Hello,

We run the exhibition team of an industrial robot maker. For our fair stands we need a life-size humanoid presenter robot in a silver suit, standing on its own low plinth. It gives a recorded talk with matching gestures. Our own robot service workshop will build and maintain it, two a year.

It should pass for a person: 1.45 to 1.85 m from sole to crown, with a friendly fixed face. The legs may stand still. From hanging arms we need 110° forwards, 80° sideways and 100° at the elbow. The palms must turn up and down, and the hands must bend. The body should turn 25° each way and the head 50°, with a 15° nod. An arm should rise from hanging to level in 1.5 s, holding a leaflet of up to 0.2 kg.

Visitors see it from the front, with a dark drape behind. They should see some of the machinery at work through the suit. The cloth must not get caught in the drives.

It has to pass a 2.0 m doorway with its arms down, and stand on 600 x 750 mm of floor, not counting its cable. Four of us carry it, so 120 kg is the limit. A visitor may lean on it with 100 N at 1.3 m height, from any side, or knock a knee as hard. It must neither tip nor lose its pose.

It works indoors, eight hours a day for a week, with a few minutes of talk every quarter of an hour. Our cabinet behind the drape holds the amplifiers and gives 48 V and 24 V DC, 600 W in all for the motors. One cable, which we can unplug, runs to it along the floor. When the power is cut, raised arms must stay up.

Our fitters need to reach drives and wiring overnight without cutting the suit.

Regards,
Exhibition team

# The design

The gestures set the number of axes. Each arm needs swing, lift and twist above the elbow, then elbow, forearm roll and wrist bend. With a waist and two neck axes that makes fifteen. The worst load is a level arm. I allow 4.2 kg for it, centred 0.27 m from the shoulder, and 0.2 kg of leaflet at 0.61 m: 11.1 + 1.2 = 12.3 N m. At the elbow, 1.5 kg at 0.12 m, 0.5 kg at 0.33 m and the leaflet at 0.35 m ask 4.1 N m.

**What holds it up**

The figure could stand on its legs. Two 32 x 3 mm tubes would then carry every push, through clamped knees and glued shoes. One 100 x 100 x 4 mm column has about forty times the bending stiffness of both tubes together, and, painted dark, it hardly shows against the drape. It also takes the cables. So the column carries the pelvis on a welded bracket, and the legs only hold a pose. With 40 kg of figure 255 mm ahead of it and the visitor's push, the column sees about 230 N m at its foot, or 5 MPa. The bracket's four M12 bolts pass through thick bushes welded into the column, so they clamp the bushes and not its 4 mm walls.

A wide base would do against tipping, but floor space is short, so I use weight. The steel base plate is 20 mm thick and weighs (470 x 350 + 200 x 275) x 20 mm³ x 7.85 g/cm³ = 34 kg. The nearest line between its six feet lies about 200 mm from the centre of mass, and about 180 mm when both arms reach toward that side. At 90 kg, the light end of my estimate, tipping then takes 90 x 9.81 x 0.18 = 159 N m, or 122 N at 1.3 m. Beside a crowd 1.5 times the push is usual, so plate, plinth and feet must spread 80 mm wider, for 8 kg more: 98 x 9.81 x 0.215 / 1.3 = 159 N.

**Arms that fit a sleeve**

Planetary gears are simple, but one degree of play at the shoulder moves the fingertips 12 mm. I use strain wave gears of 100 to 1 everywhere except the wrist, where the lever is short. A bought servo of 50 mm diameter and 5 N m suits the neck and the forearm roll. It is too weak for the shoulders and the waist, has no brake for the elbows, and would leave the twists little in hand over 4.1 N m. So the nine larger joints are built from gear component sets and frameless motors.

All nine share one construction: a turned aluminium housing, a crossed roller bearing clamped by a cap and a ring, and a steel hub running in a lip seal. Taking 70 % efficiency:

- Shoulder swing and lift: 0.42 N m x 100 x 0.7 = 29 N m from the motor, 24 N m rated at the gear. The arm's inertia is about 0.5 kg m², and the rotor adds about 0.3 through the gear. Reaching 90°/s in 0.25 s takes 5 N m more, so about 17 N m is needed.
- Twist: 7 N m against 4.1 N m.
- Elbow: a 1.5 to 1 belt gives 10 N m at the motor's side, and the gear is rated 7.8 N m.
- Waist: a 2 to 1 belt lets the motor use the gear's full 40 N m. Gravity doesn't load this axis, so it has no brake.
- Wrist: a 2 N m gear motor and mitre gears, against about 0.6 N m.

The shoulder motors sit in line with their gears. Both swing motors reach into the chest and leave 30 mm between them. An in-line elbow would be 99 mm long and would end 69 mm outboard of the arm's line, beyond the sleeve. With the motor laid inside the upper arm and a belt between, the drive ends at 47 mm.

The links are milled plates of 6061-T6. The one to watch is the 8 mm lift cheek. With the arm level in front it bends across its thin side: 11 N m on about 384 mm³ at its window, or 29 MPa. The same arm loads the lift bearing with 2 x 12.3 / 0.042 = 590 N, against a rating of 8.36 kN.

**When the power goes**

Swing, lift and elbow have spring-applied brakes. At the shoulder one holds 0.3 x 100 = 30 N m against 12.3, and at the elbow, through the belt, 0.3 x 150 = 45 N m against 4.1. The twist has no brake. A bent arm can turn about its upper arm when the power is off, so a screw head running in a slot stops it at about 85° either way, before the leads pull taut.

**Made twice a year**

No mould pays at this number. Round pieces are turned and most plates are milled from stock. The stand is laser-cut and sawn steel, welded and painted, and the plinth is routed plywood. Head, neck cover, hands, chest shells and belt guards are sintered in PA12, which gives free shapes without tools. The suit is stretched over forms in half panels and sewn. Its right sleeve above the cuff, the right half of the jacket and the left thigh are clear, so visitors see drives and the frame of one thigh. Gears, bearings, motor kits, brakes, encoders, belts, shoes and cap are bought.

**Wires through fifteen joints**

The floor cable plugs into a 128-contact connector low on the column. Four trunks of 24 ways and the waist's lead share it. Motor phases that peak at 8 A have two 5 A contacts each there. On the boards the plugs of leads and trunks have only one 5 A contact for each phase, which takes up to 4.4 A steadily and 8 A for a second, so their heating is to be tested. The trunks rise inside the column, pass the waist in a loop, and end on two junction boards behind the chest. From there one 4 mm lead runs to each axis above the waist. Down the arm, clips hold the leads on both sides of the twist and of the elbow, with a loop between.

**Building and servicing**

Each gear and motor is built and run on the bench. The stand comes first, then the pelvis with its waist drive, the legs, the chest and the neck. The jacket goes over the chest shells. Each arm arrives wired and in its sleeve, and hangs on six screws at the lift gear. Hook tape and zips let the jacket and sleeves come off, a leg comes away in its trousers after one screw at the hip, and the boards lie below the back shell.

**Against the brief**

- Size: met. About 1.66 m from sole to cap top, within 1.45 to 1.85 m; 1.81 m from the floor, under the 2.0 m doorway; on 500 x 640 mm (widened: 580 x 640 mm) of the 600 x 750 mm.
- Mass: I budget 100 kg (widened: 108 kg) against 120 kg. To be weighed.
- Leaning visitor: tipping is met by calculation, 122 N (widened: 159 N) against 100 N. With the power on, the pose holds against a push on the trunk: 100 N at 0.2 m from the waist's axis is 20 N m, against 40. With the power off, the waist has no brake and may turn, so its motor needs the shoulders' brake (0.3 x 200 = 60 N m), which takes 12 of the 13.5 mm free under the chest. Its screw heads stand 2.5 mm higher still, so the chest must rise 3 mm. And 100 N on a stretched-out hand asks 61 N m of a shoulder whose brake holds 30 N m, so that arm gives way, and a bent one turns at its unbraked twist: missed there. Only larger gears, motors and brakes from shoulder to wrist would hold that, so I ask the buyer: may a pushed hand yield? A knock at the knee puts 30 N m on the hip clamp. I estimate that it slips near 80 N m, to be tested.
- Movements: met on the axes. Arms 130° forwards (110° asked), 90° sideways (80°), elbow 120° (100°), roll 90° and wrist 60° each way, waist 30° (25°), head 60° (50°), nod 20° (15°). Whether the cloth follows to both ends is to be tested.
- Speed and leaflet: met. 90° takes about 1.25 s of the 1.5 s allowed, with 0.2 kg in the hand.
- Power: to be measured. All axes at rated torque and full speed together give about 300 W of mechanical power, or 430 W at 70 % efficiency. The windings' losses come on top, against 600 W.
- Arms stay up without power: missed in part. Shoulders and elbows hold, but a bent forearm can sink about the twist axis, and wrist, roll and nod have no brakes either. A brake on the twist would be 12 mm long, and only about 7 mm is free between its motor and the lift gear. So the upper arm must grow 8 mm there, with its leads and sleeve. I also ask whether a hand may droop or turn then.
- Cloth kept out: met at the belts, which run under guards. The wrist's mitre gears are open, and a 1.5 mm gap lies between each large gear's cap and the link that turns on it. The 1 mm cloth fits into that gap, so each needs a guard ring, and both places are to be tested with the cloth. The mitre gears can nip fingers too, so they need a PA12 cover.
- Machinery in view and one cable to unplug: met. The suit comes off without cutting, but whether a drive can be changed in one night is to be tested.
- Eight hours a day: motor heat under the suit is to be tested.
- Recorded talk: open. The model has no loudspeaker, so I ask whether the fair stand's own sound system plays the talk. If not, the robot needs one.

Only the twists have a mechanical stop behind the controller's limits. On the other axes a controller fault could overrun the leads, so the limits must be proved before the first talk.

**Limp joints, narrow base**

The model below still has both, and none of the changes listed here is in it yet. The wider base, the brakes on waist and twists, the raised chest, the longer upper arms, the gears' guard rings and the wrist cover hold up its release, and so do the buyer's two answers about the hands and the one about the sound. The three added brakes also need three more outputs of 0.2 A at 24 V from the cabinet. With the boards' two regulators that makes at least 9 x 0.2 + 2 x 2.5 / 24 = 2.01 A, so its 2 A supply must grow.

design.py (build123d, millimetres) builds the pieces and their assembly, and ends with product, the parts list, where each made piece names the folder of its shop programs. Its other words: bodies: what moves as one, the first standing still; joins: how the copies of a body hold; joints: a tree, each at 0 in the pose drawn; couples: gears, screws, belts and cables; cables: drawn only; order: each copy with the way it comes from, and how far; show: about six seconds of the product at work; slings: cloth or cord fast to two bodies; bends: pressed aside as the other moves; yearly: how many are made in a year; spec: the ratings, loads, sizes and flows of such a product; drives: what moves each axis; tools: tool points with their payload. Part 1 of 4:

FILE: design.py
"""Life-size presenter robot: fifteen servo axes in a silver suit, on a plinth, carried by a column behind it."""

import math
from collections import defaultdict, namedtuple
from functools import cache
from itertools import accumulate

from build123d import *


# ---- Skeleton. The figure faces -y, and its left is +x.
PLINTH_W, PLINTH_D, PLINTH_TOP = 500, 380, 150
BODY_Y = 50  # waist axis and shoulder line
WAIST_Z = 1118  # output face of the waist gear
SHOULDER_X, SHOULDER_Z = 180, 1435
UPPER_ARM, FOREARM = 260, 250
NECK_Y, NOD_Z = 28, 1609
HIP_X, HIP_Y, HIP_Z = 80, 42, 1020
THIGH = 305
LEFT, RIGHT = 1, -1
SIDES = {LEFT: "left", RIGHT: "right"}

ArmAxes = namedtuple("ArmAxes", "swing lift twist elbow roll wrist")
ARM_POSE = {LEFT: ArmAxes(37, 21, -22, 44, 67, -24), RIGHT: ArmAxes(33, 19, 28, 11, 8, 57)}
ARM_RANGE = ArmAxes((-30, 130), (0, 90), (-80, 80), (0, 120), (-90, 90), (-60, 60))
NECK_TURN, NECK_NOD = -42, 10
WAIST_RANGE, TURN_RANGE, NOD_RANGE = (-30, 30), (-60, 60), (-20, 20)
LegPose = namedtuple("LegPose", "twist knee toe_out")
LEG_POSE = {LEFT: LegPose(14, 10, 1), RIGHT: LegPose(15, 7, 24)}  # hips and knees are set once and clamped, so they are no joints here

# ---- Screws: coarse pitches, ISO 273 clearance holes, ISO 4762 and ISO 10642 heads.
PITCH = {2.5: 0.45, 3: 0.5, 4: 0.7, 5: 0.8, 8: 1.25, 10: 1.5, 12: 1.75}
CORE = {2.5: 2.05, 3: 2.5, 4: 3.3, 5: 4.2, 8: 6.8, 10: 8.5, 12: 10.2}
CLEAR = {2.5: 2.9, 3: 3.4, 4: 4.5, 5: 5.5, 8: 9, 10: 11, 12: 13.5}
CAP_HEAD = {2.5: (4.5, 2), 3: (5.5, 2.5), 4: (7, 3), 5: (8.5, 4), 8: (13, 6), 10: (16, 8), 12: (18, 10)}  # diameter, key
NUTS = {5: (8, 4.7), 10: (16, 8.4), 12: (18, 10.8)}  # across flats, height
COUNTERBORE = {3: 6.5, 4: 8, 5: 9.5, 10: 18}
HEAD_SINK = 0.2  # a counterbore is this much deeper than the head
SUNK_HEAD = 2.24  # times the thread
TAPPING, TAPPING_PILOT, TAPPING_CLEAR, TAPPING_HEAD = 2.9, 2.3, 3.2, (5.5, 2.4)
SET_SCREW_L, SHAFT_FLAT = 4, 0.5
LEAD_IN = 0.4
SLIP, MILLED_SLIP = 0.03, 0.08  # off a pilot that goes into an H7 bore
K5, WRIST_FIT = 0.005, 0.01  # on a shaft that carries ball bearings; m5 at the wrist

# ---- Strain wave joints. z = 0 is the face that the driven link is screwed to; the motor comes from +z.
CupSet = namedtuple("CupSet", "od width circle holes length teeth_d boss bore out_circle out_n out_m hub_top hub shaft rated peak grams")
CUP_SETS = {14: CupSet(50, 6, 44, 6, 28.5, 35.56, 23, 11, 17, 6, 3, 4, 14.6, 6, 7.8, 28, (45, 18, 27)),
            17: CupSet(60, 6.5, 54, 12, 32.5, 43.18, 27.2, 11, 19, 6, 4, 4.6, 18.8, 8, 24, 54, (75, 30, 45)),
            20: CupSet(70, 7.5, 62, 12, 33.5, 50.8, 32, 16, 24, 8, 4, 4.7, 20.9, 8, 40, 82, (130, 56, 84))}
CrossedRoller = namedtuple("CrossedRoller", "bore od width pitch roller kn grams")
ROLLER_BEARINGS = {14: CrossedRoller(25, 41, 8, 32.7, 3, 3.83, (27, 19)), 17: CrossedRoller(30, 55, 10, 42.1, 3.8, 8.36, (71, 49)),
                   20: CrossedRoller(40, 65, 10, 52, 3.8, 10.6, (91, 69))}
SEALS, SEAL_W = {14: (30, 37), 17: (37, 47), 20: (45, 55)}, 4  # bore, outside
CUP_ROOM, LINK_CIRCLE, FLANGE_SCREWS = {14: 37.5, 17: 45, 20: 53}, {14: 19, 17: 23, 20: 32}, {14: 4, 17: 6, 20: 6}
RATIO = 100
GEAR_WALL = 6  # round the circular spline
GAP_TO_LINK, CAP_TOP, BEARING_Z = 1.5, 7, 8  # the cap's two faces, and the end of its spigot
CLAMP_T, CLAMP_GAP = 3, 0.1  # the gap lets cap and clamp ring press the bearing's rings
LINK_PILOT, LINK_PILOT_H = 8, 3
INPUT_ROOM, INPUT_PILOT_H = 2.5, 2  # from the wave generator's hub to the housing's rim; the pilot that enters there
END_SCREWS = {6: (3, 5), 8: (4, 6)}  # by shaft: thread and length of the screw that holds the wave generator against its thrust
END_WASHERS, END_GAP = {3: (3.2, 9, 0.8), 4: (4.3, 12, 1)}, 0.5  # ISO 7093; the shaft ends short of its washer
# All ball bearings have lip seals (2RS), which close the gears' grease in on the input side.
BALLS = {6: (13, 8.2, 8.7, 15), 8: (16, 10.6, 11, 18)}  # bearings 686 and 688 by bore: outside, over the inner ring, inside the outer ring, flange
BALL_W, BALL_FLANGE, SPACER_T = 5, 1.1, 1.5

# ---- Servo motors built round frameless kits. z = 0 is the flange's face; the shaft leaves toward -z.
Motor = namedtuple("Motor", "stack overhang gap_d air bore slots poles shaft gear torque volts grams")
MOTORS = {40: Motor(8, 3.6, 25.5, 0.4, 17, 12, 14, 6, 14, 0.1, 24, (29.5, 30, 22.4)), 50: Motor(14, 4, 35, 0.6, 26, 18, 20, 8, 17, 0.42, 48, (69.3, 43, 48.8))}
MOTOR_WALL, MOTOR_FLANGE, MOTOR_CAP, MOTOR_SPIGOT, MOTOR_END_PLAY = 4.5, 5, 6, 1, 0.2
MOTOR_FLOOR, WINDING_GAP, LEAD_ROOM, STACK_RIM, WINDING_RIM, MAGNET_OVERHANG, GLUE_LINE = 4, 1, 2.5, 0.8, 1.6, 2, 0.05
FLANGE_HOLE = 4  # lets a motor slide to tighten its belt
TAIL_D, TAIL_CIRCLE, TAIL_SHAFT, TAIL_HUB = 39, 33, 6, 24  # brake and encoder
BRAKE_H, ENCODER_H = 12, 7
LEAD_HOLE, LEAD_SLEEVE, LEAD_NOTCH = 5.2, 6, (7, 6)  # the notch (width, depth) lets a collar pass over the lead

# ---- Belt stages. tooth: half width at the root, height; plate: what carries motor and input shaft.
Belt = namedtuple("Belt", "name pitch width land back tooth small large teeth gear motor plate guard_r")
BELTS = {"Elbow": Belt("GT2", 2, 6, 0.254, 0.376, (0.55, 0.7), 20, 30, 95, 14, 40, 8, (13, 11)),
         "Waist": Belt("HTD 3M", 3, 9, 0.381, 0.8, (0.95, 1.15), 20, 40, 85, 20, 50, 12, (22.5, 13))}
PULLEY_FLANGE, PULLEY_RIM, PULLEY_HUB, PULLEY_HUB_WALL, PULLEY_HOLE, TENSION_PLAY = 1, 1.5, 5, 3.5, 24, 1
GUARD_WALL, GUARD_EAR, GUARD_EAR_R, GUARD_EAR_T = 1.6, 5, 4.5, 3

# ---- Bought strain wave servo for neck and forearm roll. z = 0 is its output face, the case lies toward +z.
SERVO_D, SERVO_L, SERVO_REAR_CIRCLE, SERVO_THREAD = 50, 49, 40, 7
SERVO_OUT_D, SERVO_OUT_H, SERVO_OUT_CIRCLE, SERVO_RECESS = 34, 3, 24, 1.5

# ---- Arm
SHOULDER_BASE_T, SHOULDER_BASE_W, SHOULDER_SCREW_Y = 10, 68, (-29, -19, 19, 29)
LIFT_FACE_Y, LIFT_LEAD, TWIST_LEAD = -44, 120, 90  # the leads leave their motors at these angles
SHOULDER_RING_T, SHOULDER_RING_R = 8, 38.5
LINK_T, LINK_R, LINK_W, LINK_SCREW_Y, LINK_WINDOW = 8, 22, 52, (-17, 0, 17), (42, 26, 12)  # window: middle, length, width
FOOT_T, FOOT_R, FOOT_EAR, FOOT_CLIP_X = 10, 33, 38, 9
TWIST_FACE = 132  # below the shoulder
ARM_BLOCK_T, ARM_BLOCK_W, ARM_SCREW_Y, BLOCK_CLIP_Z = 12, 48, (-16, 16), 7.5  # the clip lies below the stop screw's way
# The twist has no brake: a screw's head on the gear's cap runs in a slot of the arm block, and stops it before the leads are taut
STOP_SCREW, STOP_SCREW_L, STOP_R, STOP_ANGLE, STOP_OVERRUN = 3, 5, 24, 150, 3
STOP_SLOT_W, STOP_SLOT_DEPTH, STOP_SLOT_TIP_R = 7, 1.8, 0.6
ELBOW_FACE_X = -30
INNER_PLATE_T, INNER_PLATE_L, INNER_WINDOW = 5, 88, (46, 20)
CHEEK_T, CHEEK_R, CHEEK_W, CHEEK_SCREW_Y = 8, 21, 32, (-9, 9)
COLLAR_D, COLLAR_FLATS, COLLAR_TOP, COLLAR_T = 68, 66, 66, 12  # below the elbow, like the tube
BAND_D, BAND_H, BAND_BORE = 66, 8, 56
TUBE_D, TUBE_BORE, TUBE_TOP, TUBE_END, BULKHEAD_T, BULKHEAD_BORE = 60, 52, 79, 198, 5, 28
TUBE_WINDOWS = ((107, 24, 22), (160, 44, 24))  # middle, length, width
WINDOW_R = 5.5
WRIST_SPIGOT, WRIST_BLOCK_L, WRIST_BLOCK_WALL, WRIST_SHOULDER, WRIST_INSIDE = 12, 28, 4, 3, 25
WRIST_PLATE_T, WRIST_PLATE_W, WRIST_PLATE_R, WRIST_SCREW_Z, WRIST_SCREW_Y = 5, 34, 14, 12, (-12, 12)
GEARMOTOR_D, GEARMOTOR_L, GEARMOTOR_PILOT, GEARMOTOR_CIRCLE, GEARMOTOR_SHAFT = 32, 86, 18, 26, (6, 20)
MITRE_TEETH, MITRE_MODULE, MITRE_FACE, MITRE_BACK, MITRE_HUB, MITRE_HUB_L, BACKLASH = 20, 1, 4, 18, 15, 6, 0.1
WRIST_SHAFT, SHIM = 8, (10, 0.5)
YOKE_R, YOKE_W, YOKE_BASE_T, HAND_FACE = 12, 34, 6, 26
HAND_PILOT, HAND_CIRCLE = 20, 30

# ---- Chest
CHEST_INSIDE, CHEST_DEPTH, CHEST_BASE_T, CHEST_SIDE_T, CHEST_TOP_T, CHEST_TOP_Z = 60, 90, 10, 8, 8, 1472
CHEST_BASE_SCREW_Y, CHEST_TOP_SCREW_Y = (-32, 0, 32), (-34, 34)
CHEST_WINDOWS = ((1190, 84, 50), (1285, 70, 50))  # middle, length, width
CHEST_CLIP, TRUNK_POST_X, TRUNK_POST = (10, 1345), 27, (8, 60)
BACK_PLATE, BACK_SCREW_Z = (180, 160, 4), (1148, 1208, 1268)
SHELL_Z, SHELL_SCREW_Z, SHELL_HALF_W, SHELL_WALL, SHELL_INSET, SHELL_BACK_Y, SHELL_POST_FLOOR = (1292, 1452), (1312, 1385), 116, 2.5, 17, 146, 4
BOARD_L, BOARD_W, BOARD_T, BOARD_R, BOARD_X, BOARD_HOLES, STANDOFF = 150, 84, 1.6, 3, 45, (142, 76), (6, 8)
PLUG_STEP, PLUG_ROW, TRUNK_ROWS, PIN_PITCH, HEADER_H, PLUG_H = 18.5, 26, (-8, -28), 3, 9, 17  # seven axes a board; Micro-Fit 3.0
AXIS_PINS, TRUNK_PINS = 8, 24
LEAD_D, PIGTAIL_D, TRUNK_D, EARTH_D = 4, 2, (10, 8), 5
CLIP_D, CLIP_W, CLIP_T, CLIP_SCREW, CLIP_END, CLIP_SLANT = 12, 10, 1.2, 14, 19, 30

# ---- Neck but for its cover
NECK_FOOT_T, NECK_PLATE_W, NECK_CHEEK_T, NECK_SCREW_Y, NECK_CHEEK_R = 10, 40, 6, (-10, 10), 25
HEAD_ARM_T, HEAD_ARM_R, HEAD_ARM_W, HEAD_ARM_SCREW_Y = 6, 22, 28, (-7, 7)
HEAD_PLATE_Z, HEAD_PLATE_T, HEAD_DECK_T, HEAD_SCREWS = 56, 10, 4, 28
NECK_R, NECK_WALL, NECK_COVER_SCREWS, NECK_LEAD_HOLE, CABLE_BORE = 47, 2.5, ((-40.5, 28), (40.5, 28), (0, 56)), (40, 12), 16

# ---- Stand and pelvis
PLY, REBATE, PLINTH_GAP, PLINTH_RIB_X, RIB_GROOVE, RIB_PLAY = 12, 8, 5, 130, 4, 0.4
BASE_Z, BASE_T, BASE_PLAY, BASE_TAIL_W, BASE_END = 25, 20, 3, 200, 450
FEET = ((-205, -145), (205, -145), (-205, 145), (205, 145), (-75, 425), (75, 425))
FOOT_PAD, FOOT_STUD = (40, 14), 40
COLUMN, COLUMN_WALL, COLUMN_Y, COLUMN_TOP = 100, 4, 305, 1155
COLUMN_FOOT, COLUMN_FOOT_T, COLUMN_BOLTS, COLUMN_CAP_T, COLUMN_VENT = 190, 12, 150, 3, 20
BRACKET_T, BRACKET_BOLTS = 8, ((330, 1125), (330, 1030), (280, 1125), (280, 1070))  # the last one clears the cables
BUSH_D, BUSH_WALL, BUSH_L, BUSH_HOLE = 25.4, 6.35, 102, 25.5  # inch tube; the bolts clamp it, and not the column's thin walls
BRACKET_NOSE, BRACKET_KNEE, BRACKET_BROW, BRACKET_TOP = 170, 228, 245, 1145
TAIL_Z, TAIL_T, TAIL_GAP = 984, 20, 2
RISER_W, RISER_D, RISER_Y, RISER_BOLTS = 60, 40, 126, (38, 20)
PELVIS_R, PELVIS_HIP_R, PELVIS_MOTOR_R, WAIST_MOTOR_ANGLE = 48, 26, 40, 35
SOCKET_Z, SOCKET_HOLE, SOCKET_FLANGE, SOCKET_SCREWS, SOCKET_THREAD = 130, 38, 46, 38.1, 41.3  # MIL-DTL-38999 series III, shell 25
PLUG_D, PLUG_END, CONDUIT_D = 48, 46, 28
CABLE_HOLE, CABLE_EXIT_Z = 36, 1026

# ---- Legs
LUG_T, LUG_W, LUG_SCREW_Y, SLOT_PLAY = 20, 40, (-11, 11), 0.1
HIP_FORK_D, HIP_FORK_TOP, HIP_SLOT_END, HIP_FORK_END, HIP_SPIGOT = 64, 18, 24, 144, 24  # from the hip
HIP_WINDOWS = ((62, 46, 28), (107, 22, 26))  # middle, length, width
THIGH_BAND_D, THIGH_BAND_H = 60, 8
CAGE, CAGE_R, CAGE_BELOW_KNEE = 60, 12, 24
CAGE_WINDOW, CAGE_SIDE_WINDOWS = (89, 96, 34), ((115, 34, 24), (66, 40, 24))  # above the knee: middle, length, width
KNEE_W, KNEE_R, KNEE_SLOT_TOP, KNEE_RECESS = 36, 21, 27, (28, 4)
KNEE_LOCK_D, KNEE_LOCK_H, KNEE_LOCK_STEM = 30, 40, 23
SHIN_D, SHIN_WALL, SHIN_START, SHIN_HEAD_END, SHIN_END, SHIN_PLAY = 32, 3, 26, 58, 535, 0.4  # below the knee
ANKLE_FROM_HEEL, SOLE_T, SHOE_WALL = 76, 12, 2.5


# ---- Head, from the nod axis: z, front, back, half width, fullness
HEAD_ROWS = [(-47, -103, -80, 9, 2), (-44, -110, -62, 21, 2), (-36, -116, -34, 36, 2), (-22, -119, -4, 49, 2.05), (-8, -122, 24, 57, 2.15), (2, -124, 50, 61, 2.2),
             (16, -124, 56, 65, 2.3), (40, -124, 62, 70, 2.4), (70, -125, 68, 73, 2.45), (95, -127, 69, 75, 2.4), (122, -124, 64, 75, 2.3), (148, -116, 52, 69, 2.2),
             (168, -101, 35, 57, 2.1), (182, -80, 14, 41, 2), (190, -57, -7, 22, 2), (193, -38, -26, 5, 2)]
# Relief of the face, mirrored: x, z, half width, reach down, reach up, height
FACE_RELIEF = [(0, 33, 9.5, 10, 25, 21), (13, 26, 6.5, 5, 8, 8), (0, 3, 17, 4.5, 9, 6.5), (0, -8, 14, 6, 3.5, 6), (0, -2.5, 20, 2.2, 2.2, -3.5), (0, -21, 18, 5, 5, -1.5),
               (0, -35, 19, 9, 8, 3), (28, 74, 17, 12, 9, -9), (32, 72, 11, 6, 6, 7), (32, 70, 12, 2.2, 2.2, -2), (29, 91, 20, 6, 9, 3), (44, 44, 19, 20, 15, 3.5)]
EAR_AT, EAR_SIZE, EAR_LEAN, EAR_FLARE = (68, -22, 36), (15, 24, 10), -22, 18
# The room inside, which opens round the neck for both ends of the nod
HEAD_ROOM_ROWS = [(-58, -78, 76, 52, 2), (-30, -66, 64, 52, 2), (-8, -58, 53, 50, 2), (6, -66, 50, 52, 2), (18, -96, 51, 59, 2.2), (34, -113, 56, 64, 2.35), (70, -112, 64, 69, 2.45),
                  (95, -120, 65, 71, 2.4), (122, -120, 60, 71, 2.3), (148, -111, 47, 64, 2.2), (167, -96, 30, 52, 2.1), (179, -76, 10, 37, 2), (187, -52, -12, 18, 2)]

# ---- Cap, from the middle of its band: z, front, back, half width, fullness
CAP_AT, CAP_TILT = (0, -33, 76), -25
CAP_ROWS = [(0, -103, 104, 79, 2.3), (28, -107, 106, 81, 2.3), (60, -103, 103, 78, 2.3), (88, -87, 94, 68, 2.3), (108, -62, 70, 51, 2.2), (121, -38, 30, 29, 2), (127, -14, -2, 6, 2)]
CAP_BAND, CAP_CLOTH, CAP_SEAM, CAP_OPENING = 22, 2, 1.3, (36, 14, 52)
VISOR_L, VISOR_W, VISOR_DROOP, VISOR_CURVE, VISOR_T = 74, 76, 17, 100, 3.5

# ---- Left hand, from its flange: z, thumb side, far side, back, palm, fullness
PALM_ROWS = [(0, -32, 32, -22, 22, 2.6), (-12, -33, 33, -21, 22, 2.6), (-32, -42, 39, -21, 24, 2.5), (-56, -45, 44, -21, 20, 2.7), (-76, -46, 45, -19, 15, 2.9),
             (-90, -41, 38, -14, 13, 2.7), (-98, -32, 28, -5, 9, 2.2)]
# root, spread, first lean, curl, length, radius
FINGERS = [((-30, -3, -70), 2, 3, 68, 90, 13.5), ((-10, -5, -74), 0, 5, 78, 95, 13.8), ((10.5, -4, -72), -1, 9, 80, 90, 13.2), ((30, -1, -66), -3, 15, 74, 77, 12.2)]
THUMB = ((-17, 5, -22), 50, 20, 12, 96, 16)

# ---- Left shoe, from the heel: y, inner side, outer side, height, fullness
SHOE_ROWS = [(0, -9, 9, 50, 2.4), (-4, -20, 20, 60, 2.6), (-16, -30, 30, 66, 2.8), (-45, -35, 35, 66, 3), (-90, -36, 39, 68, 2.8), (-122, -41, 43, 68, 2.4), (-160, -46, 46, 52, 2.4),
             (-200, -43, 39, 41, 2.5), (-228, -33, 25, 34, 2.4), (-242, -20, 10, 27, 2.2), (-246, -11, 0, 20, 2)]
SHOE_MOUTH, WELT = (62, 27, 54), 2  # middle ahead of the heel, half width, half length

# ---- Suit. It is shaped in half panels over forms, as it hangs; the sleeves are sewn in sections, so that shoulder and elbow fold
CLOTH, CLOTH_RIM = 1, 0.75  # the seams press its rims thinner
JACKET_SEAM_X, ARMHOLE_X, HEM_AT, HEM_TILT, COLLAR_SEAM, COLLAR_EDGE = -24, 153, (55, 988), 12, 531, 567
# Rows: place along the garment, then its extent across in two directions, fullness, narrowing toward the underside, depth of the creases
JACKET_ROWS = [(940, -140, 149, -56, 204, 3.2, 0, 1), (1060, -140, 149, -58, 208, 3.2, 0, 1), (1150, -136, 146, -60, 200, 3.1, 0, 1), (1250, -138, 143, -66, 182, 2.8, 0, 1),
               (1315, -146, 146, -70, 168, 2.7, 0, 1), (1365, -172, 172, -68, 160, 2.6, 0, 0.9), (1420, -196, 196, -60, 154, 2.5, 0, 0.7), (1460, -196, 196, -49, 143, 2.4, 0, 0.5),
               (1486, -166, 166, -38, 132, 2.3, 0, 0.4), (1501, -112, 112, -30, 124, 2.1, 0, 0.3), (1513, -72, 72, -26, 119, 2, 0, 0.2), (1530, -68, 68, -25, 117, 2, 0, 0.4), (1600, -68, 68, -25, 118, 2, 0, 0.6)]
TROUSER_ROWS = {
    LEFT: [(225, 52, 164, 36, 160, 2.2, 0, 0.6), (262, 53, 164, 34, 156, 2.2, 0, 0.7), (305, 47, 167, 26, 156, 2.2, 0, 1), (360, 42, 164, 14, 146, 2.2, 0, 1), (415, 42, 158, 0, 128, 2.2, 0, 1),
           (465, 36, 156, -6, 120, 2.2, 0, 1), (525, 34, 150, -8, 112, 2.2, 0, 1), (585, 34, 142, -9, 102, 2.2, 0, 1), (630, 34, 135, -8, 94, 2.3, 0, 0.8), (665, 36, 127, -6, 86, 2.5, 0, 0.4),
           (700, 35, 125, -4, 87, 2.9, 0, 0.2), (735, 34, 126, -3, 88, 2.9, 0, 0.2), (785, 32, 130, -4, 104, 2.7, 0, 0.3), (840, 28, 134, -4, 122, 2.6, 0, 0.4), (890, 22, 138, -4, 148, 2.5, 0, 0.5),
           (935, 12, 139, -8, 160, 2.5, 0, 0.5), (1000, 4, 134, -16, 158, 2.5, 0, 0.3)],
    RIGHT: [(205, -160, -24, 10, 160, 2.2, 0, 0.3), (258, -158, -24, 10, 156, 2.2, 0, 0.3), (276, -142, -28, 32, 152, 2.2, 0, 0.7), (310, -143, -24, 24, 148, 2.2, 0, 1), (365, -142, -18, 14, 142, 2.2, 0, 1),
            (430, -143, -14, 6, 138, 2.2, 0, 1), (490, -141, -12, 3, 133, 2.2, 0, 1), (550, -137, -14, 4, 129, 2.2, 0, 1), (592, -131, -17, 6, 124, 2.2, 0, 1), (635, -136, -14, -4, 120, 2.2, 0, 0.9),
            (678, -140, -10, -16, 112, 2.3, 0, 0.8), (716, -140, -10, -14, 114, 2.3, 0, 0.7), (770, -141, -10, -12, 118, 2.3, 0, 0.8), (812, -136, -16, -12, 106, 2.3, 0, 0.9),
            (850, -138, -12, -12, 116, 2.3, 0, 1), (886, -140, -10, -10, 128, 2.3, 0, 1), (940, -138, -6, -8, 152, 2.4, 0, 0.6), (1000, -134, -4, -16, 158, 2.5, 0, 0.3)]}
TROUSER_SEAM_X, TROUSER_HEM, TROUSER_TOP, THIGH_WINDOW_Z = {LEFT: 88, RIGHT: -80}, {LEFT: 240, RIGHT: 222}, 982, 700
# Sleeves: distance from the shoulder; inboard, outboard, under and over the arm
SLEEVE_ROWS = {
    LEFT: [(30, -47, 56, -62, 64, 2.7, 0, 0.4), (110, -46, 55, -64, 59, 2.7, 0, 0.6), (170, -44, 58, -62, 52, 2.7, 0, 0.7), (230, -47, 62, -56, 53, 2.7, 0, 0.8), (275, -48, 61, -58, 51, 2.7, 0, 0.8),
           (330, -46, 51, -76, 44, 2.5, 0.1, 0.8), (400, -45, 47, -104, 41, 2.4, 0.3, 0.7), (460, -45, 46, -128, 42, 2.4, 0.45, 0.4), (530, -44, 45, -146, 42, 2.4, 0.5, 0.3)],
    RIGHT: [(30, -46, 60, -84, 72, 2.4, 0, 0.4), (110, -45, 62, -96, 80, 2.4, 0, 0.6), (150, -44, 58, -100, 62, 2.4, 0.1, 0.7), (190, -45, 57, -104, 50, 2.5, 0.15, 0.8), (260, -48, 57, -112, 48, 2.6, 0.2, 0.8),
            (330, -46, 50, -124, 43, 2.4, 0.3, 0.7), (400, -45, 46, -128, 40, 2.3, 0.35, 0.6), (470, -44, 44, -126, 39, 2.3, 0.4, 0.3), (570, -43, 43, -124, 39, 2.3, 0.4, 0.2)]}
SLEEVE_CUT = {LEFT: 65, RIGHT: 56}  # the seams round a sleeve lie square to a line this far forward from plumb
SLEEVE_SEAMS = {LEFT: (108, 178, 246, 428), RIGHT: (108, 182, 252, 388, 436)}  # along that line
SLEEVE_PATCH, PATCH_TURN = (112, 176, 24), -77  # from, to, depth; its place round the arm
SLEEVE_HEAD_FULL, SLEEVE_HEAD_PUFF = 1.9, (0.19, 0.08)  # on top, at the back
# Folds: from (place, angle) to (place, angle), width, height
JACKET_FOLDS = [(1425, 285, 1295, 285, 12, 7), (1380, 297, 1220, 315, 14, -8), (1435, 300, 1255, 321, 12, 7), (1465, 315, 1440, 300, 12, 6), (1500, 324, 1450, 279, 12, 5),
                (1485, 315, 1430, 294, 12, 5), (1310, 300, 1170, 297, 12, 6), (1085, 294, 965, 291, 13, 7), (1095, 348, 985, 333, 13, -8), (1100, 0, 985, 12, 13, -7),
                (1120, 24, 1010, 30, 14, -7), (1090, 309, 975, 312, 14, 6), (1460, 270, 970, 264, 16, 4)]
TROUSER_FOLDS = {
    LEFT: [(665, 282, 550, 321, 12, 7), (550, 291, 420, 333, 13, 9), (545, 300, 490, 3, 13, -6), (435, 306, 325, 315, 12, 8), (500, 261, 290, 258, 12, 6),
           (625, 9, 630, 318, 12, 5), (385, 357, 340, 309, 12, -6)],
    RIGHT: [(925, 288, 815, 276, 12, 6), (905, 18, 865, 300, 13, 8), (845, 321, 740, 273, 13, -7), (785, 354, 680, 309, 12, 7), (745, 0, 595, 342, 12, 6),
            (640, 312, 385, 264, 13, 9), (505, 324, 300, 294, 12, 8), (500, 0, 300, 351, 12, 6), (650, 264, 550, 276, 12, 6), (375, 261, 440, 315, 12, 5)]}
SLEEVE_FOLDS = {LEFT: [(150, 69, 245, 54, 11, 5), (155, 108, 265, 114, 11, 5), (265, 78, 255, 354, 12, 7), (360, 84, 300, 330, 12, 8), (440, 57, 325, 3, 12, 6), (310, 330, 450, 333, 13, -8)],
                RIGHT: [(215, 207, 435, 189, 16, 6)]}

BELOW, ABOVE = (Align.CENTER, Align.CENTER, Align.MAX), (Align.CENTER, Align.CENTER, Align.MIN)
FLIP = Rot(180, 0, 0)


def sin(angle):
    return math.sin(math.radians(angle))


def cos(angle):
    return math.cos(math.radians(angle))


def point(frame, x=0, y=0, z=0):
    return (frame * Pos(x, y, z)).position


def way(frame, x=0, y=0, z=1):
    return point(frame, x, y, z) - frame.position


ArmFrames = namedtuple("ArmFrames", "swing lift upper elbow fore hand")
NECK = Pos(0, NECK_Y, NOD_Z) * Rot(0, 0, NECK_TURN)
HEAD = NECK * Rot(NECK_NOD, 0, 0)


@cache
def arm_frames(side):
    """At the upper arm and the elbow, +x is outboard: there the right arm is the left one turned half round."""
    pose = ARM_POSE[side]
    half_turn = Rot(0, 0, 90 - 90 * side)
    swing = Pos(side * SHOULDER_X, BODY_Y, SHOULDER_Z) * Rot(-pose.swing, 0, 0)
    lift = swing * Rot(0, -side * pose.lift, 0)
    upper = lift * Rot(0, 0, side * pose.twist) * half_turn
    elbow = upper * Pos(0, 0, -UPPER_ARM) * Rot(-side * pose.elbow, 0, 0)
    fore = elbow * half_turn * Rot(0, 0, side * pose.roll)
    return ArmFrames(swing, lift, upper, elbow, fore, fore * Pos(0, 0, -FOREARM) * Rot(-pose.wrist, 0, 0))


@cache
def leg_frames(side):
    """Hip, knee (on the thigh), shin and shoe (at its heel, on the plinth)."""
    pose = LEG_POSE[side]
    hip = Pos(side * HIP_X, HIP_Y, HIP_Z)
    knee = hip * Pos(0, 0, -THIGH) * Rot(0, 0, -side * pose.twist)
    shin = knee * Rot(pose.knee, 0, 0)
    ankle = point(shin, z=-SHIN_END + 30)
    return hip, knee, shin, Pos(ankle.X, ankle.Y, PLINTH_TOP) * Rot(0, 0, side * pose.toe_out) * Pos(0, ANKLE_FROM_HEEL, 0)


# ================================================================ Sculpted bodies
def smooth(rows, step):
    """Rows at even steps, on curves that pass through the given ones and never overshoot them."""
    spans = [math.hypot(b[0] - a[0], max(abs(v - u) for u, v in zip(a[1:5], b[1:5]))) for a, b in zip(rows, rows[1:])]
    rates = [[(v - u) / h for u, v in zip(a, b)] for a, b, h in zip(rows, rows[1:], spans)]
    slopes = [rates[0], *([2 * p * q / (p + q) if p * q > 0 else 0 for p, q in zip(a, b)] for a, b in zip(rates, rates[1:])), rates[-1]]
    out, count = [], round(sum(spans) / step)
    for i in range(count + 1):
        s, k = i * sum(spans) / count, 0
        while k < len(spans) - 1 and s > spans[k]:
            s, k = s - spans[k], k + 1
        t, h = s / spans[k], spans[k]
        out.append([(1 + 2 * t) * (1 - t) ** 2 * a + t * (1 - t) ** 2 * h * p + t * t * (3 - 2 * t) * b + t * t * (t - 1) * h * q
                    for a, b, p, q in zip(rows[k], rows[k + 1], slopes[k], slopes[k + 1])])
    return out


def oval(u0, u1, v0, v1, full, angle, swell=0.0, taper=0.0):
    """A point of an outline between u0, u1 and v0, v1; full 2 is an ellipse. swell lifts it outward."""
    c, s = cos(angle), sin(angle)
    r = (abs(c) ** full + abs(s) ** full) ** (-1 / full)
    u, v = (u1 - u0) / 2 * r * c * (1 + taper * r * s), (v1 - v0) / 2 * r * s
    grow = 1 + swell / math.hypot(u, v)
    return (u0 + u1) / 2 + u * grow, (v0 + v1) / 2 + v * grow


def spline(points, closed=False):
    return Edge.make_spline(points, periodic=closed, parameters=list(range(len(points) + closed)))


def skinned(sections):
    """A solid through the sections, lofted about five at a time: one long loft ripples at its ends."""
    count = math.ceil((len(sections) - 1) / 4)
    cuts = [round(k * (len(sections) - 1) / count) for k in range(count + 1)]
    sides = [face for a, b in zip(cuts, cuts[1:]) for face in Shell.make_loft(sections[a:b + 1]).faces()]
    return Solid(Shell([*sides, Face(sections[0]), Face(sections[-1])])).fix()


def lofted(rings):
    return skinned([Wire([spline(ring, closed=True)]) for ring in rings])


def between(outer, inner):
    """The solid between two sheets of points."""
    return skinned([Wire([spline(o), Edge.make_line(o[-1], i[-1]), spline(i[::-1]), Edge.make_line(i[0], o[0])]) for o, i in zip(outer, inner)])


def upright(rows, step=10, count=24, swell=lambda z, angle: 0):
    """A smooth solid through rows (z, x0, x1, y0, y1, fullness)."""
    angles = [90 + 360 * k / count for k in range(count)]
    return lofted([[Vector(*oval(*r[1:], a, swell(r[0], a)), r[0]) for a in angles] for r in smooth(rows, step)])


def centred(rows, inset=0.0, front=None):
    return [(z, inset - half, half - inset, y0 + (inset if front is None else front), y1 - inset, full) for z, y0, y1, half, full in rows]


def face_relief(x, z):
    return sum(high * math.exp(-((x - at) / wide) ** 2 - ((z - z0) / (up if z > z0 else down)) ** 2)
               for x0, z0, wide, down, up, high in FACE_RELIEF for at in {x0, -x0})


@cache
def head_outside():
    angles = [270 + 180 * (0.3 * t + 0.7 * t ** 3) for t in (k / 32 - 1 for k in range(64))]  # closer together over the face
    rings = []
    for z, *outline in smooth(centred(HEAD_ROWS), 3.5):
        flat = [oval(*outline, a) for a in angles]
        rings.append([Vector(x, y - face_relief(x, z) * max(-sin(a), 0) ** 0.5, z) for (x, y), a in zip(flat, angles)])
    return lofted(rings)


def ear(side):
    long, tall, thick = EAR_SIZE
    dish = [(-8, -long + 5, long - 7, -tall + 9, tall - 9, 2), (0, -long + 2, long - 3, -tall + 3, tall - 3, 2), (thick - 4, -long, long, -tall, tall, 2.2),
            (thick - 1, -long + 1.5, long - 1.5, -tall + 1.5, tall - 1.5, 2.2), (thick, -long + 4, long - 4, -tall + 4, tall - 4, 2.2)]
    with BuildPart() as shape:
        add(upright(dish, 2, 16))
        add(upright([(3, -8, 1, -7, 5, 2), (thick - 4, -long + 5, long - 8, -tall + 14, tall - 11, 2), (thick + 1, -long + 5, long - 4.5, -tall + 11, tall - 4.5, 2)], 3, 16), mode=Mode.SUBTRACT)
    left = (Pos(*EAR_AT) * Rot(EAR_LEAN, 0, 0) * Rot(0, 0, -EAR_FLARE) * Plane.YZ.location) * shape.part
    return left if side == LEFT else mirror(left, Plane.YZ, mode=Mode.PRIVATE)


def head_screws(z):
    return grid(HEAD_SCREWS, HEAD_SCREWS, z)


def make_head():
    deck = HEAD_PLATE_Z + HEAD_PLATE_T
    ears = [ear(side) for side in SIDES]
    with BuildPart() as hollow:
        add(upright(centred(HEAD_ROOM_ROWS), 8))
        with Locations((0, 0, deck)):
            Box(300, 2 * HEAD_SCREWS, HEAD_DECK_T, align=ABOVE, mode=Mode.SUBTRACT)  # the deck that sits on the head plate
    with BuildPart() as head:
        add(head_outside())
        add(ears)
        add(hollow.part, mode=Mode.SUBTRACT)
        drill(head_screws(deck + HEAD_DECK_T), CLEAR[4], HEAD_DECK_T)
        drill(head_screws(HEAD_ROWS[-1][0]), 9, 40)  # for the driver, under the cap
    return head.part


def make_cap():
    """In the head's coordinates."""
    at = Pos(*CAP_AT) * Rot(CAP_TILT, 0, 0)
    seams = lambda z, angle: CAP_SEAM * (max(cos(6 * (angle - 30)), 0) ** 4 * (z < 119) + (z < CAP_BAND))
    crown = upright(centred(CAP_ROWS), 7, 72, seams)
    lining = upright(centred([(CAP_BAND, *CAP_ROWS[1][1:]), *CAP_ROWS[2:5], (119, -36, 28, 28, 2)], CAP_CLOTH + 0.5))
    half, low, high = CAP_OPENING
    with BuildPart() as visor:
        with BuildSketch(Plane.XZ.offset(60)):
            with Locations((0, -VISOR_CURVE)):
                Circle(VISOR_CURVE + VISOR_T)
                Circle(VISOR_CURVE, mode=Mode.SUBTRACT)
        extrude(amount=-VISOR_L - 70)
        with BuildSketch(Plane.XY.offset(-40)):
            with Locations((0, VISOR_L - 80)):
                RectangleRounded(2 * VISOR_W, 160, 58)
        extrude(amount=60, mode=Mode.INTERSECT)
    with BuildPart() as cap:
        add(crown)
        add(visor.part.moved(Pos(0, CAP_ROWS[0][2] - 3, 3) * Rot(-VISOR_DROOP, 0, 0)))
        with Locations((0, -8, CAP_ROWS[-1][0] - 1)):
            Cylinder(8, 4, align=ABOVE)
        add(lining, mode=Mode.SUBTRACT)
        add(head_outside().moved(at.inverse()), mode=Mode.SUBTRACT)
        with BuildSketch(Plane.XZ.offset(60)):  # the opening over the strap
            with Locations((0, low)):
                Ellipse(half, high)
                Rectangle(3 * half, 2 * high, align=(Align.CENTER, Align.MAX), mode=Mode.SUBTRACT)
        extrude(amount=60, mode=Mode.SUBTRACT)
    with BuildPart() as placed:
        add(max(cap.part.solids(), key=lambda s: s.volume).moved(at))
    return placed.part


def finger(root, spread, lean, curl, length, radius, close=0):
    """It leaves root toward -z, spread toward the thumb's side, and curls toward the palm (+y)."""
    at, rings, done = Pos(*root) * Rot(0, spread, 0) * Rot(lean, 0, 0), [], 0
    tip = 0.78 * radius if not close else 0.64 * radius
    stations = [((length - tip) * k / 9, radius + (tip - radius) * k / 9) for k in range(10)]
    stations += [(length - tip + tip * sin(a), tip * cos(a)) for a in (22, 42, 60, 78)]
    for s, r in stations:
        part = (s - done) / length
        at, done = at * Rot(curl * part, -close * part, 0) * Pos(0, 0, done - s), s
        rings.append([point(at, r * cos(30 * k), r * sin(30 * k)) for k in range(12)])
    return lofted(rings)


def make_left_hand():
    """Hand and glove are one painted print"""
    with BuildPart() as hand:
        add(upright(PALM_ROWS, 7))
        for digit in FINGERS:
            add(finger(*digit))
        add(finger(*THUMB, close=46))
        Cylinder(HAND_PILOT / 2 - 0.2, 3, align=ABOVE)
        add(upright([(-15, -18, 20, -12, 12, 2.4), (-34, -20, 30, -15, 14, 2.4), (-62, -30, 34, -14, 10, 2.6)]), mode=Mode.SUBTRACT)  # hollow
        Cylinder(6, 40, mode=Mode.SUBTRACT)
        with PolarLocations(HAND_CIRCLE / 2, 4, 45):
            Cylinder(TAPPING_PILOT / 2, 12, align=BELOW, mode=Mode.SUBTRACT)
    return hand.part


def mirrored(shape):
    with BuildPart() as other:
        add(shape.mirror(Plane.YZ))
    return other.part


def make_right_hand():
    return mirrored(make_left_hand())


def last(side, inset=0.0, rows=SHOE_ROWS):
    """The shoe's upper, as a body that reaches as far below the sole's top as above it."""
    rings = []
    for y, x0, x1, high, full in smooth(rows, 9):
        top = high - SOLE_T - inset
        outline = [oval(x0 + inset, x1 - inset, -top, top, full, 270 + 15 * k) for k in range(24)]
        rings.append([Vector(side * x, y, z + SOLE_T - 1) for x, z in outline])
    return lofted(rings)


def shoe_mouth(inset=0.0):
    y, half_w, half_l = SHOE_MOUTH
    with BuildSketch(Plane.XY.offset(SOLE_T)) as mouth:
        with Locations((0, -y)):
            RectangleRounded(2 * (half_w - inset), 2 * (half_l - inset), half_w - inset - 2)
    return mouth.sketch


def make_shoe_upper(side):
    mouth = shoe_mouth()
    with BuildPart() as upper:
        add(last(side))
        add(last(side, SHOE_WALL, [(-7, -17, 17, 56, 2.6), *SHOE_ROWS[2:-2], (-238, -21, 12, 27, 2.2)]), mode=Mode.SUBTRACT)
        split(bisect_by=Plane.XY.offset(SOLE_T))
        extrude(mouth, 80, mode=Mode.SUBTRACT)
    return upper.part


def make_shoe_sole(side):
    rows = smooth(SHOE_ROWS, 14)
    rim = [(side * (r[1] - WELT), r[0]) for r in rows[1:-1]] + [(side * (rows[-1][1] + rows[-1][2]) / 2, rows[-1][0] - WELT - 1)]
    rim += [(side * (r[2] + WELT), r[0]) for r in rows[-2:0:-1]] + [(0, WELT + 1)]
    with BuildPart() as sole:
        with BuildSketch():
            with BuildLine():
                Spline(*rim, periodic=True)
            make_face()
        extrude(amount=SOLE_T, dir=(0, 0, 1))
        fillet(sole.edges().group_by(Axis.Z)[0], 3)
    return sole.part


def make_foot(side):
    """The heel block that fills the shoe's mouth and takes the shin tube"""
    _, _, shin, shoe = leg_frames(side)
    mouth, end = shoe_mouth(1), shoe.inverse() * shin * Pos(0, 0, -SHIN_END)
    with BuildPart() as foot:
        extrude(mouth, 56)
        fillet(foot.edges().group_by(Axis.Z)[-1], 4)
        with Locations(end):
            Cylinder(SHIN_D / 2 + 0.3, 70, align=ABOVE, mode=Mode.SUBTRACT)
        with Locations((0, -27, SOLE_T + 6)):
            Cylinder(13, 60, align=ABOVE, mode=Mode.SUBTRACT)
    return foot.part


def neck_rows(inset=0.0):
    """From the nod axis: a column that ends in a ball, round which the skull nods."""
    foot, r = CHEST_TOP_Z + CHEST_TOP_T - NOD_Z, NECK_R - inset
    rows = [(foot - bool(inset), -r - 3, r + 3, -r, r + 17, 2), (-70, -r - 1, r + 1, -r, r + 10, 2), (-36, -r, r, -r, r + 3, 2), (-10, -r, r, -r, r, 2), (0, -r, r, -r, r, 2)]
    return rows + [(z, -q, q, -q, q, 2) for z in (8, 16 + bool(inset)) for q in [math.sqrt(r * r - z * z)]]


def make_neck_cover():
    foot = neck_rows()[0][0]
    with BuildPart() as room:
        add(upright(neck_rows(NECK_WALL), 8))
        with Locations((0, 0, foot - 2)), Locations(*NECK_COVER_SCREWS):
            Cylinder(4.5, 15, align=ABOVE, mode=Mode.SUBTRACT)  # bosses
    with BuildPart() as cover:
        add(upright(neck_rows(), 8))
        add(room.part, mode=Mode.SUBTRACT)
        with Locations((0, 0, foot)), Locations(*NECK_COVER_SCREWS):
            Cylinder(TAPPING_PILOT / 2, 10, align=ABOVE, mode=Mode.SUBTRACT)
    return cover.part


def shell_posts(back):
    toward = 1 if back else -1
    return [Pos(x * (CHEST_INSIDE + CHEST_SIDE_T / 2), toward * CHEST_DEPTH / 2, z - SHOULDER_Z) * Rot(-90 * toward, 0, 0) for x in SIDES for z in SHELL_SCREW_Z]


def make_chest_shell(back):
    """Front or back form under the jacket, from the middle of the shoulder line"""
    toward = 1 if back else -1
    rows = [(z - SHOULDER_Z, x0 + SHELL_INSET, x1 - SHELL_INSET, y0 + SHELL_INSET - BODY_Y, y1 - BODY_Y - (6 if back else SHELL_INSET), full) for z, x0, x1, y0, y1, full, *_ in JACKET_ROWS[3:8]]
    inside = [(z, x0 + SHELL_WALL, x1 - SHELL_WALL, y0 + SHELL_WALL, y1 - SHELL_WALL, full) for z, x0, x1, y0, y1, full in rows]
    low, high = (z - SHOULDER_Z for z in SHELL_Z)
    flat = SHELL_BACK_Y - BODY_Y if back else 150
    posts = shell_posts(back)
    with BuildPart() as room:
        add(upright(inside, 20))
        Box(500, 2 * (flat - SHELL_WALL), 500, mode=Mode.INTERSECT)
        with Locations(*posts):
            Cylinder(7, 80, align=ABOVE, mode=Mode.SUBTRACT)
    with BuildPart() as shell:
        add(upright(rows, 20))
        with Locations((0, toward * (CHEST_DEPTH / 2 + flat) / 2, (low + high) / 2)):
            Box(2 * SHELL_HALF_W, flat - CHEST_DEPTH / 2, high - low, mode=Mode.INTERSECT)
        add(room.part, mode=Mode.SUBTRACT)
        with Locations(*posts):
            Cylinder(CLEAR[4] / 2, SHELL_POST_FLOOR, align=ABOVE, mode=Mode.SUBTRACT)
            with Locations((0, 0, SHELL_POST_FLOOR)):
                Cylinder(4.5, 80, align=ABOVE, mode=Mode.SUBTRACT)
    return shell.part


# ================================================================ The suit
AROUND, MESH = 120, 9  # points round a garment; mm between the sections of a panel


def creases(s, angle, radius):
    """The small creases of coated cloth, about 3 mm deep, mostly lengthwise."""
    waves = ((5, 2.1, 40, 1.0, 1.5), (9, -1.3, 55, 0.7, 1.1), (3, -4.0, 50, 1.3, 0.9)) if radius < 100 else ((11, 0.7, 60, 0.8, 1.6), (17, -0.9, 70, 0.5, 1.2), (6, -2.3, 60, 1.1, 0.9))
    return sum(high * sin(count * angle + slant * s + wander * sin(2 * angle + rate * s * 1.7)) * (0.7 + 0.5 * sin(3 * angle - rate * s + 20 * count))
               for count, slant, wander, rate, high in waves)


def fold_height(folds, s, angle, radius):
    """Each fold is a ridge with a hollow beside it, and dies away at its ends."""
    total, arc = 0, math.radians(radius)
    for s0, a0, s1, a1, wide, high in folds:
        ds, da = s1 - s0, ((a1 - a0 + 180) % 360 - 180) * arc
        ps, pa = s - (s0 + s1) / 2, ((angle - a0 - da / arc / 2 + 180) % 360 - 180) * arc
        length = math.hypot(ds, da)
        along, off = (ps * ds + pa * da) / length / (0.6 * length), (pa * ds - ps * da) / length / wide
        if abs(along) < 1.6 and abs(off) < 5:
            total += high * math.exp(-along ** 4) * (math.exp(-off * off) - 0.7 * math.exp(-((off - 1.7) / 1.3) ** 2))
    return total


def drape(spine, rows, folds, pads, radius):
    """Rings of points on a garment's outside. pads: (frame, radius) of flat faces of the robot, z outward, on which it lies."""
    rings, pads = [], [(frame.position, way(frame), size) for frame, size in pads]
    for s, *outline, taper, depth in smooth(rows, 4.5):
        origin, across, up = spine(s)
        ring = []
        for angle in (360 * k / AROUND for k in range(AROUND)):
            u, v = oval(*outline, angle, depth * creases(s, angle, radius) + fold_height(folds, s, angle, radius), taper)
            p = origin + across * u + up * v
            for middle, out, size in pads:
                gap = (p - middle).dot(out)
                t = min(max(((p - middle - out * gap).length - size) / 34, 0), 1)
                if t < 1 and gap > -20:
                    p -= out * ((gap - CLOTH) * (1 - t * t * (3 - 2 * t)))
            ring.append(p)
        rings.append(ring)
    return rings


def plumb(z):
    return Vector(0, 0, z), Vector(1, 0, 0), Vector(0, 1, 0)


@cache
def garment(name, side=LEFT):
    if name == "jacket":
        rings = drape(plumb, JACKET_ROWS, JACKET_FOLDS, [(Pos(JACKET_SEAM_X, SHELL_BACK_Y, sum(SHELL_SCREW_Z) / 2) * Rot(-90, 0, 0), 42)], 130)
        return [[Vector(max(min(p.X, ARMHOLE_X - 2), 2 - ARMHOLE_X), p.Y, p.Z) if p.Z < JACKET_ROWS[4][0] else p for p in ring] for ring in rings]
    if name == "trousers":
        knee = leg_frames(side)[1] * Pos(0, -CAGE / 2, KNEE_SLOT_TOP + 7) * Rot(90, 0, 0)
        return drape(plumb, TROUSER_ROWS[side], TROUSER_FOLDS[side], [(knee, 17)], 60)
    arm = arm_frames(side)
    elbow, upper, fore = arm.elbow.position, way(arm.upper, z=-1), way(arm.elbow, z=-1)

    def spine(s):
        t = min(max((s - UPPER_ARM) / 180 + 0.5, 0), 1)  # the bend is spread over 180 mm
        ahead = (upper * (1 - t) + fore * t).normalized()
        level = ahead.cross(Vector(0, 0, -side)).normalized()
        bend = (fore - upper) * (90 * t * t + max(s - UPPER_ARM - 90, 0))
        return elbow + upper * (s - UPPER_ARM) + bend, level, ahead.cross(level) * side

    inboard = Rot(0, -90, 0)
    pads = [(arm.upper * Pos(ELBOW_FACE_X - INNER_PLATE_T, 0, -TWIST_FACE - 26) * inboard, 26), (arm.elbow * Pos(ELBOW_FACE_X - CHEEK_T, 0, -48) * inboard, 17)]
    return drape(spine, SLEEVE_ROWS[side], SLEEVE_FOLDS[side], pads, 60)


def seam_frame(name, side=LEFT):
    """x runs along the garment, and its long seams lie in z = 0."""
    if name == "jacket":
        return Plane((JACKET_SEAM_X, *HEM_AT), x_dir=(0, -sin(HEM_TILT), cos(HEM_TILT)), z_dir=(1, 0, 0)).location
    if name == "trousers":
        return Plane((TROUSER_SEAM_X[side], 0, 0), x_dir=(0, 0, 1), z_dir=(side, 0, 0)).location
    arm, along = arm_frames(side), Vector(0, -sin(SLEEVE_CUT[side]), -cos(SLEEVE_CUT[side]))
    start = point(arm.upper, z=-TWIST_FACE) + Vector(0, 0, -12)
    origin = start - along * (start - arm.upper.position).dot(along)
    normal = Vector(1, 0, 0) if side == LEFT else along.cross(arm.hand.position + Vector(0, 0, -30) - start).normalized()
    if side == LEFT:
        origin = Vector(arm.elbow.position.X - 14, origin.Y, origin.Z)
    return Plane(origin, x_dir=along, z_dir=normal * math.copysign(1, normal.X * side)).location


def into(frame, rings):
    plane = Plane(frame)
    o, axes = plane.origin, (plane.x_dir, plane.y_dir, plane.z_dir)
    return [[tuple(d.dot(a) for a in axes) for d in (p - o for p in ring)] for ring in rings]


@cache
def threads_of(name, side):
    """The garment's lengthwise lines, in the frame of its seams."""
    return list(zip(*into(seam_frame(name, side), garment(name, side))))


def mix(a, b, t):
    return tuple(u + (v - u) * t for u, v in zip(a, b))


def ring_at(lines, x):
    return [next(mix(a, b, (x - a[0]) / (b[0] - a[0])) for a, b in zip(line, line[1:]) if a[0] <= x < b[0]) for line in lines]


def half_ring(ring, half, count):
    """Points at even steps on the part of a ring that lies to one side of z = 0, from its end at +y."""
    n, top = len(ring), max(range(len(ring)), key=lambda k: half * ring[k][2])
    arc = [ring[top]]
    for step in (1, -1):
        k = top
        while half * ring[(k + step) % n][2] > 0:
            k += step
            arc.append(ring[k % n])
        a, b = ring[k % n], ring[(k + step) % n]
        arc = (arc + [mix(a, b, a[2] / (a[2] - b[2]))])[::-1]
    if arc[0][1] < arc[-1][1]:
        arc.reverse()
    run, out = [0, *accumulate(math.dist(a, b) for a, b in zip(arc, arc[1:]))], []
    for s in (run[-1] * k / count for k in range(count + 1)):
        k = next((i for i in range(len(arc) - 1) if run[i + 1] > s), len(arc) - 2)
        out.append(Vector(mix(arc[k], arc[k + 1], (s - run[k]) / max(run[k + 1] - run[k], 1e-9))))
    return out


def panel_rows(lines, start, end, half):
    """Sections of a half panel, about MESH apart."""
    xs = [start + (end - start) * k / round((end - start) / 2) for k in range(round((end - start) / 2) + 1)]
    coarse = [ring_at(lines[::10], x) for x in xs]
    run = [0, *accumulate(max(map(math.dist, a, b)) for a, b in zip(coarse, coarse[1:]))]
    count, stations = max(round(run[-1] / MESH), 4), []
    for s in (run[-1] * k / count for k in range(count + 1)):
        k = next((i for i in range(len(xs) - 1) if run[i + 1] > s), len(xs) - 2)
        stations.append(xs[k] + (xs[k + 1] - xs[k]) * (s - run[k]) / (run[k + 1] - run[k]))
    middle = half_ring(ring_at(lines, (start + end) / 2), half, 20)
    across = max(round(sum((a - b).length for a, b in zip(middle, middle[1:])) / (MESH - 2)), 10)
    return [half_ring(ring_at(lines, x), half, across) for x in stations]


def lining(rows, ends, thick=CLOTH):
    """The rows one thickness further in. ends: the normals of the two end planes, in which the rims stay."""
    last_i, last_j, out = len(rows) - 1, len(rows[0]) - 1, []
    normal = lambda i, j: (rows[min(i + 1, last_i)][j] - rows[max(i - 1, 0)][j]).cross(rows[i][min(j + 1, last_j)] - rows[i][max(j - 1, 0)]).normalized()
    crest = rows[last_i // 2][last_j // 2]
    sense = math.copysign(1, normal(last_i // 2, last_j // 2).Z * crest.Z)
    for i, row in enumerate(rows):
        out.append([])
        for j, p in enumerate(row):
            n = slide = normal(i, j) * sense
            for fixed in [ends[0]] * (i == 0) + [ends[1]] * (i == last_i) + [Vector(0, 0, 1)] * (j in (0, last_j)):
                slide = slide - fixed * slide.dot(fixed)
            rim = i in (0, last_i) or j in (0, last_j)
            out[-1].append(p - slide.normalized() * (thick * (CLOTH_RIM if rim else 1) / max(slide.normalized().dot(n), 0.45)))
    return out


def panel_frame(name, side):
    return sleeve_head_frame(side) if name == "sleeve head" else patch_frame() if name == "patch" else seam_frame(name, side)


def sleeve_head_frame(side):
    """x = 0 is the sleeve's first seam, y = 0 the armhole."""
    along = way(seam_frame("sleeve", side), 1, 0, 0)
    hinge = along.cross(Vector(side, 0, 0))
    origin = Vector(side * ARMHOLE_X, BODY_Y, SHOULDER_Z) + along * SLEEVE_SEAMS[side][0] + hinge * math.copysign(24, -hinge.Z)
    return Plane(origin, x_dir=along, z_dir=hinge).location

def sleeve_head_rows(side, half):
    """From the armhole's edge round to the sleeve's first seam."""
    frame = sleeve_head_frame(side)
    hole = make_panel(f"Jacket {SIDES[side]}").faces().filter_by(Plane.XY).sort_by(Axis.Z)[-1 if side == LEFT else 0].outer_wire()
    hole = [point(seam_frame("jacket"), *hole.position_at(k / 200)) for k in range(200)]
    seam = [point(seam_frame("sleeve", side), *p) for p in ring_at(threads_of("sleeve", side), SLEEVE_SEAMS[side][0])]
    hole, seam = into(frame, [hole, seam])
    hole, seam = half_ring([(0, -x, z) for x, _, z in hole], half, 30), half_ring(seam, half, 30)
    rows = []
    for k in range(21):
        t = k / 20
        c, s = cos(90 * t), sin(90 * t)
        r, puff = (abs(c) ** SLEEVE_HEAD_FULL + s ** SLEEVE_HEAD_FULL) ** (-1 / SLEEVE_HEAD_FULL), sin(180 * t)
        ripple = [1 + 0.022 * puff * sin(900 * t + 17 * j) * sin(6 * j) for j in range(31)]
        rows.append([Vector(-a.Y * r * c * w, b.Y * r * s * w, (a.Z + (b.Z - a.Z) * t * t) * (1 + SLEEVE_HEAD_PUFF[half != side] * puff) * w) for a, b, w in zip(hole, seam, ripple)])
    return rows


def patch_frame():
    """The patch lies on the front of the right upper sleeve."""
    frame = seam_frame("sleeve", RIGHT) * Rot(PATCH_TURN, 0, 0)
    ring = ring_at(list(zip(*into(frame, garment("sleeve", RIGHT)))), sum(SLEEVE_PATCH[:2]) / 2)
    return frame * Pos(0, 0, max(z for _, _, z in ring) - SLEEVE_PATCH[2])


Panel = namedtuple("Panel", "garment side half start end clear")
PANELS = {"Jacket left": Panel("jacket", LEFT, 1, 0, COLLAR_SEAM, False), "Jacket right": Panel("jacket", LEFT, -1, 0, COLLAR_SEAM, True),
          "Collar left": Panel("jacket", LEFT, 1, COLLAR_SEAM, COLLAR_EDGE, False), "Collar right": Panel("jacket", LEFT, -1, COLLAR_SEAM, COLLAR_EDGE, False),
          "Sleeve patch": Panel("patch", RIGHT, 1, *SLEEVE_PATCH[:2], False)}
HALVES = {1: "outer", -1: "inner"}
for _half, _word in HALVES.items():
    PANELS[f"Right trouser leg {_word}"] = Panel("trousers", RIGHT, _half, TROUSER_HEM[RIGHT], TROUSER_TOP, False)
    PANELS[f"Left trouser leg {_word}"] = Panel("trousers", LEFT, _half, TROUSER_HEM[LEFT], THIGH_WINDOW_Z, False)
    PANELS[f"Left trouser thigh {_word}"] = Panel("trousers", LEFT, _half, THIGH_WINDOW_Z, TROUSER_TOP, True)
    for _side, _name in SIDES.items():
        PANELS[f"{_name.title()} sleeve head {'top' if _half == _side else 'back'}"] = Panel("sleeve head", _side, _half, 0, 0, _side == RIGHT)
        for _part, _start, _end in zip(("upper sleeve", "sleeve elbow", "lower sleeve", "cuff"), SLEEVE_SEAMS[_side], SLEEVE_SEAMS[_side][1:]):
            PANELS[f"{_name.title()} {_part} {_word}"] = Panel("sleeve", _side, _half, _start, _end, _side == RIGHT and _part != "cuff")


@cache
def panel_skins(name):
    """A panel's outer and inner rows, and the outward normals of its two ends."""
    panel, ends = PANELS[name], (Vector(-1, 0, 0), Vector(1, 0, 0))
    if panel.garment == "patch":
        inner = panel_rows(list(zip(*into(patch_frame(), garment("sleeve", RIGHT)))), panel.start, panel.end, 1)
        return lining(inner, ends, -CLOTH), inner, ends
    if panel.garment == "sleeve head":
        outer, ends = sleeve_head_rows(panel.side, panel.half), (Vector(0, -1, 0), ends[1])
    else:
        outer = panel_rows(threads_of(panel.garment, panel.side), panel.start, panel.end, panel.half)
    return outer, lining(outer, ends), ends


@cache
def make_panel(name):
    outer, inner, _ = panel_skins(name)
    with BuildPart() as panel:
        add(between(outer, inner))
        if name.startswith("Jacket"):  # the armhole
            half = PANELS[name].half
            split(bisect_by=Plane.XY.offset(half * ARMHOLE_X - JACKET_SEAM_X), keep=Keep.BOTTOM if half > 0 else Keep.TOP)
    return panel.part


# ================================================================ Sketches and holes that many pieces share
def frame(origin, z, x):
    return Plane(origin, x_dir=x, z_dir=z).location


def section(*corners):
    """Half section of a turned piece, from corners (diameter, z) or (diameter, z, chamfer)."""
    at, points = [Vector(c[0] / 2, 0, c[1]) for c in corners], []
    for k, corner in enumerate(corners):
        sides = (at[k - 1], at[(k + 1) % len(at)])
        points += [at[k] + (other - at[k]).normalized() * corner[2] for other in sides] if len(corner) > 2 else [at[k]]
    return Face(Wire.make_polygon(points))


def outline(*discs):
    """What a band encloses that runs anticlockwise round these discs (x, y, radius). A negative radius is a hollow corner."""
    runs, edges = [], []
    for (x0, y0, r0), (x1, y1, r1) in zip(discs, discs[1:] + discs[:1]):
        out = math.atan2(y1 - y0, x1 - x0) - math.acos((r0 - r1) / math.hypot(x1 - x0, y1 - y0))
        normal = Vector(math.cos(out), math.sin(out))
        runs.append((Vector(x0, y0) + normal * r0, Vector(x1, y1) + normal * r1))
    for (a, b), (c, _) in zip(runs, runs[1:] + runs[:1]):
        edges.append(Edge.make_line(a, b))
        if (c - b).length > 1e-6:
            edges.append(Edge.make_tangent_arc(b, (b - a).normalized(), c))
    return Face(Wire(edges))


def paddle(radius, start, end, width):
    """Outline of a link plate: round about its axis, and square from x = start to end."""
    return outline((0, 0, radius), (start, -width / 2, 0), (end, -width / 2, 0), (end, width / 2, 0), (start, width / 2, 0))


def ring(d, count, z=0, start=0):
    return [Pos(d / 2 * cos(a), d / 2 * sin(a), z) for a in (start + 360 * k / count for k in range(count))]


def grid(x, y, z=0):
    return [Pos(0, 0, z) * at for at in GridLocations(x, y, 2, 2).local_locations]


def under(places):
    return [at * FLIP for at in places]


def raised(places, by):
    return [at * Pos(0, 0, by) for at in places]


def facing(angle, x, y, z):
    """A place on an upright face that looks toward this angle."""
    return Pos(x, y, z) * Rot(0, 0, angle) * Rot(0, 90, 0)


# A hole starts at each of its places, and goes along their -z.
def drill(places, d, depth):
    with Locations(*places):
        Cylinder(d / 2, depth, align=BELOW, mode=Mode.SUBTRACT)


def tap(places, m, depth, through=False):
    drill(places, m, depth)
    if not through:
        drill(places, CORE[m], depth + 3 * PITCH[m])


def counterbore(places, m, depth):
    drill(places, CLEAR[m], depth)
    drill(places, COUNTERBORE[m], m + HEAD_SINK)


def sunk(places, m):
    """Where the heads bear in these counterbores."""
    return raised(places, -m - HEAD_SINK)


def bevel(places, d, width):
    with Locations(*places):
        Cone(d / 2, d / 2 + width, width, align=BELOW, mode=Mode.SUBTRACT)


def countersink(places, m, depth):
    drill(places, CLEAR[m], depth)
    bevel(places, CLEAR[m], (SUNK_HEAD * m - CLEAR[m]) / 2)


def seat(place, d, depth):
    """An H7 bore with its lead-in."""
    drill([place], d, depth)
    bevel([place], d, LEAD_IN)


def window(place, length, width, depth, radius=WINDOW_R):
    with BuildSketch(Plane(place), mode=Mode.PRIVATE) as opening:
        RectangleRounded(length, width, radius)
    extrude(opening.sketch, -depth, mode=Mode.SUBTRACT)


def shaft_flat(d, start, end):
    """For a set screw, on the +x side."""
    with Locations((d / 2 - SHAFT_FLAT, 0, (start + end) / 2)):
        Box(d, d, abs(end - start), align=(Align.MIN, Align.CENTER, Align.CENTER), mode=Mode.SUBTRACT)
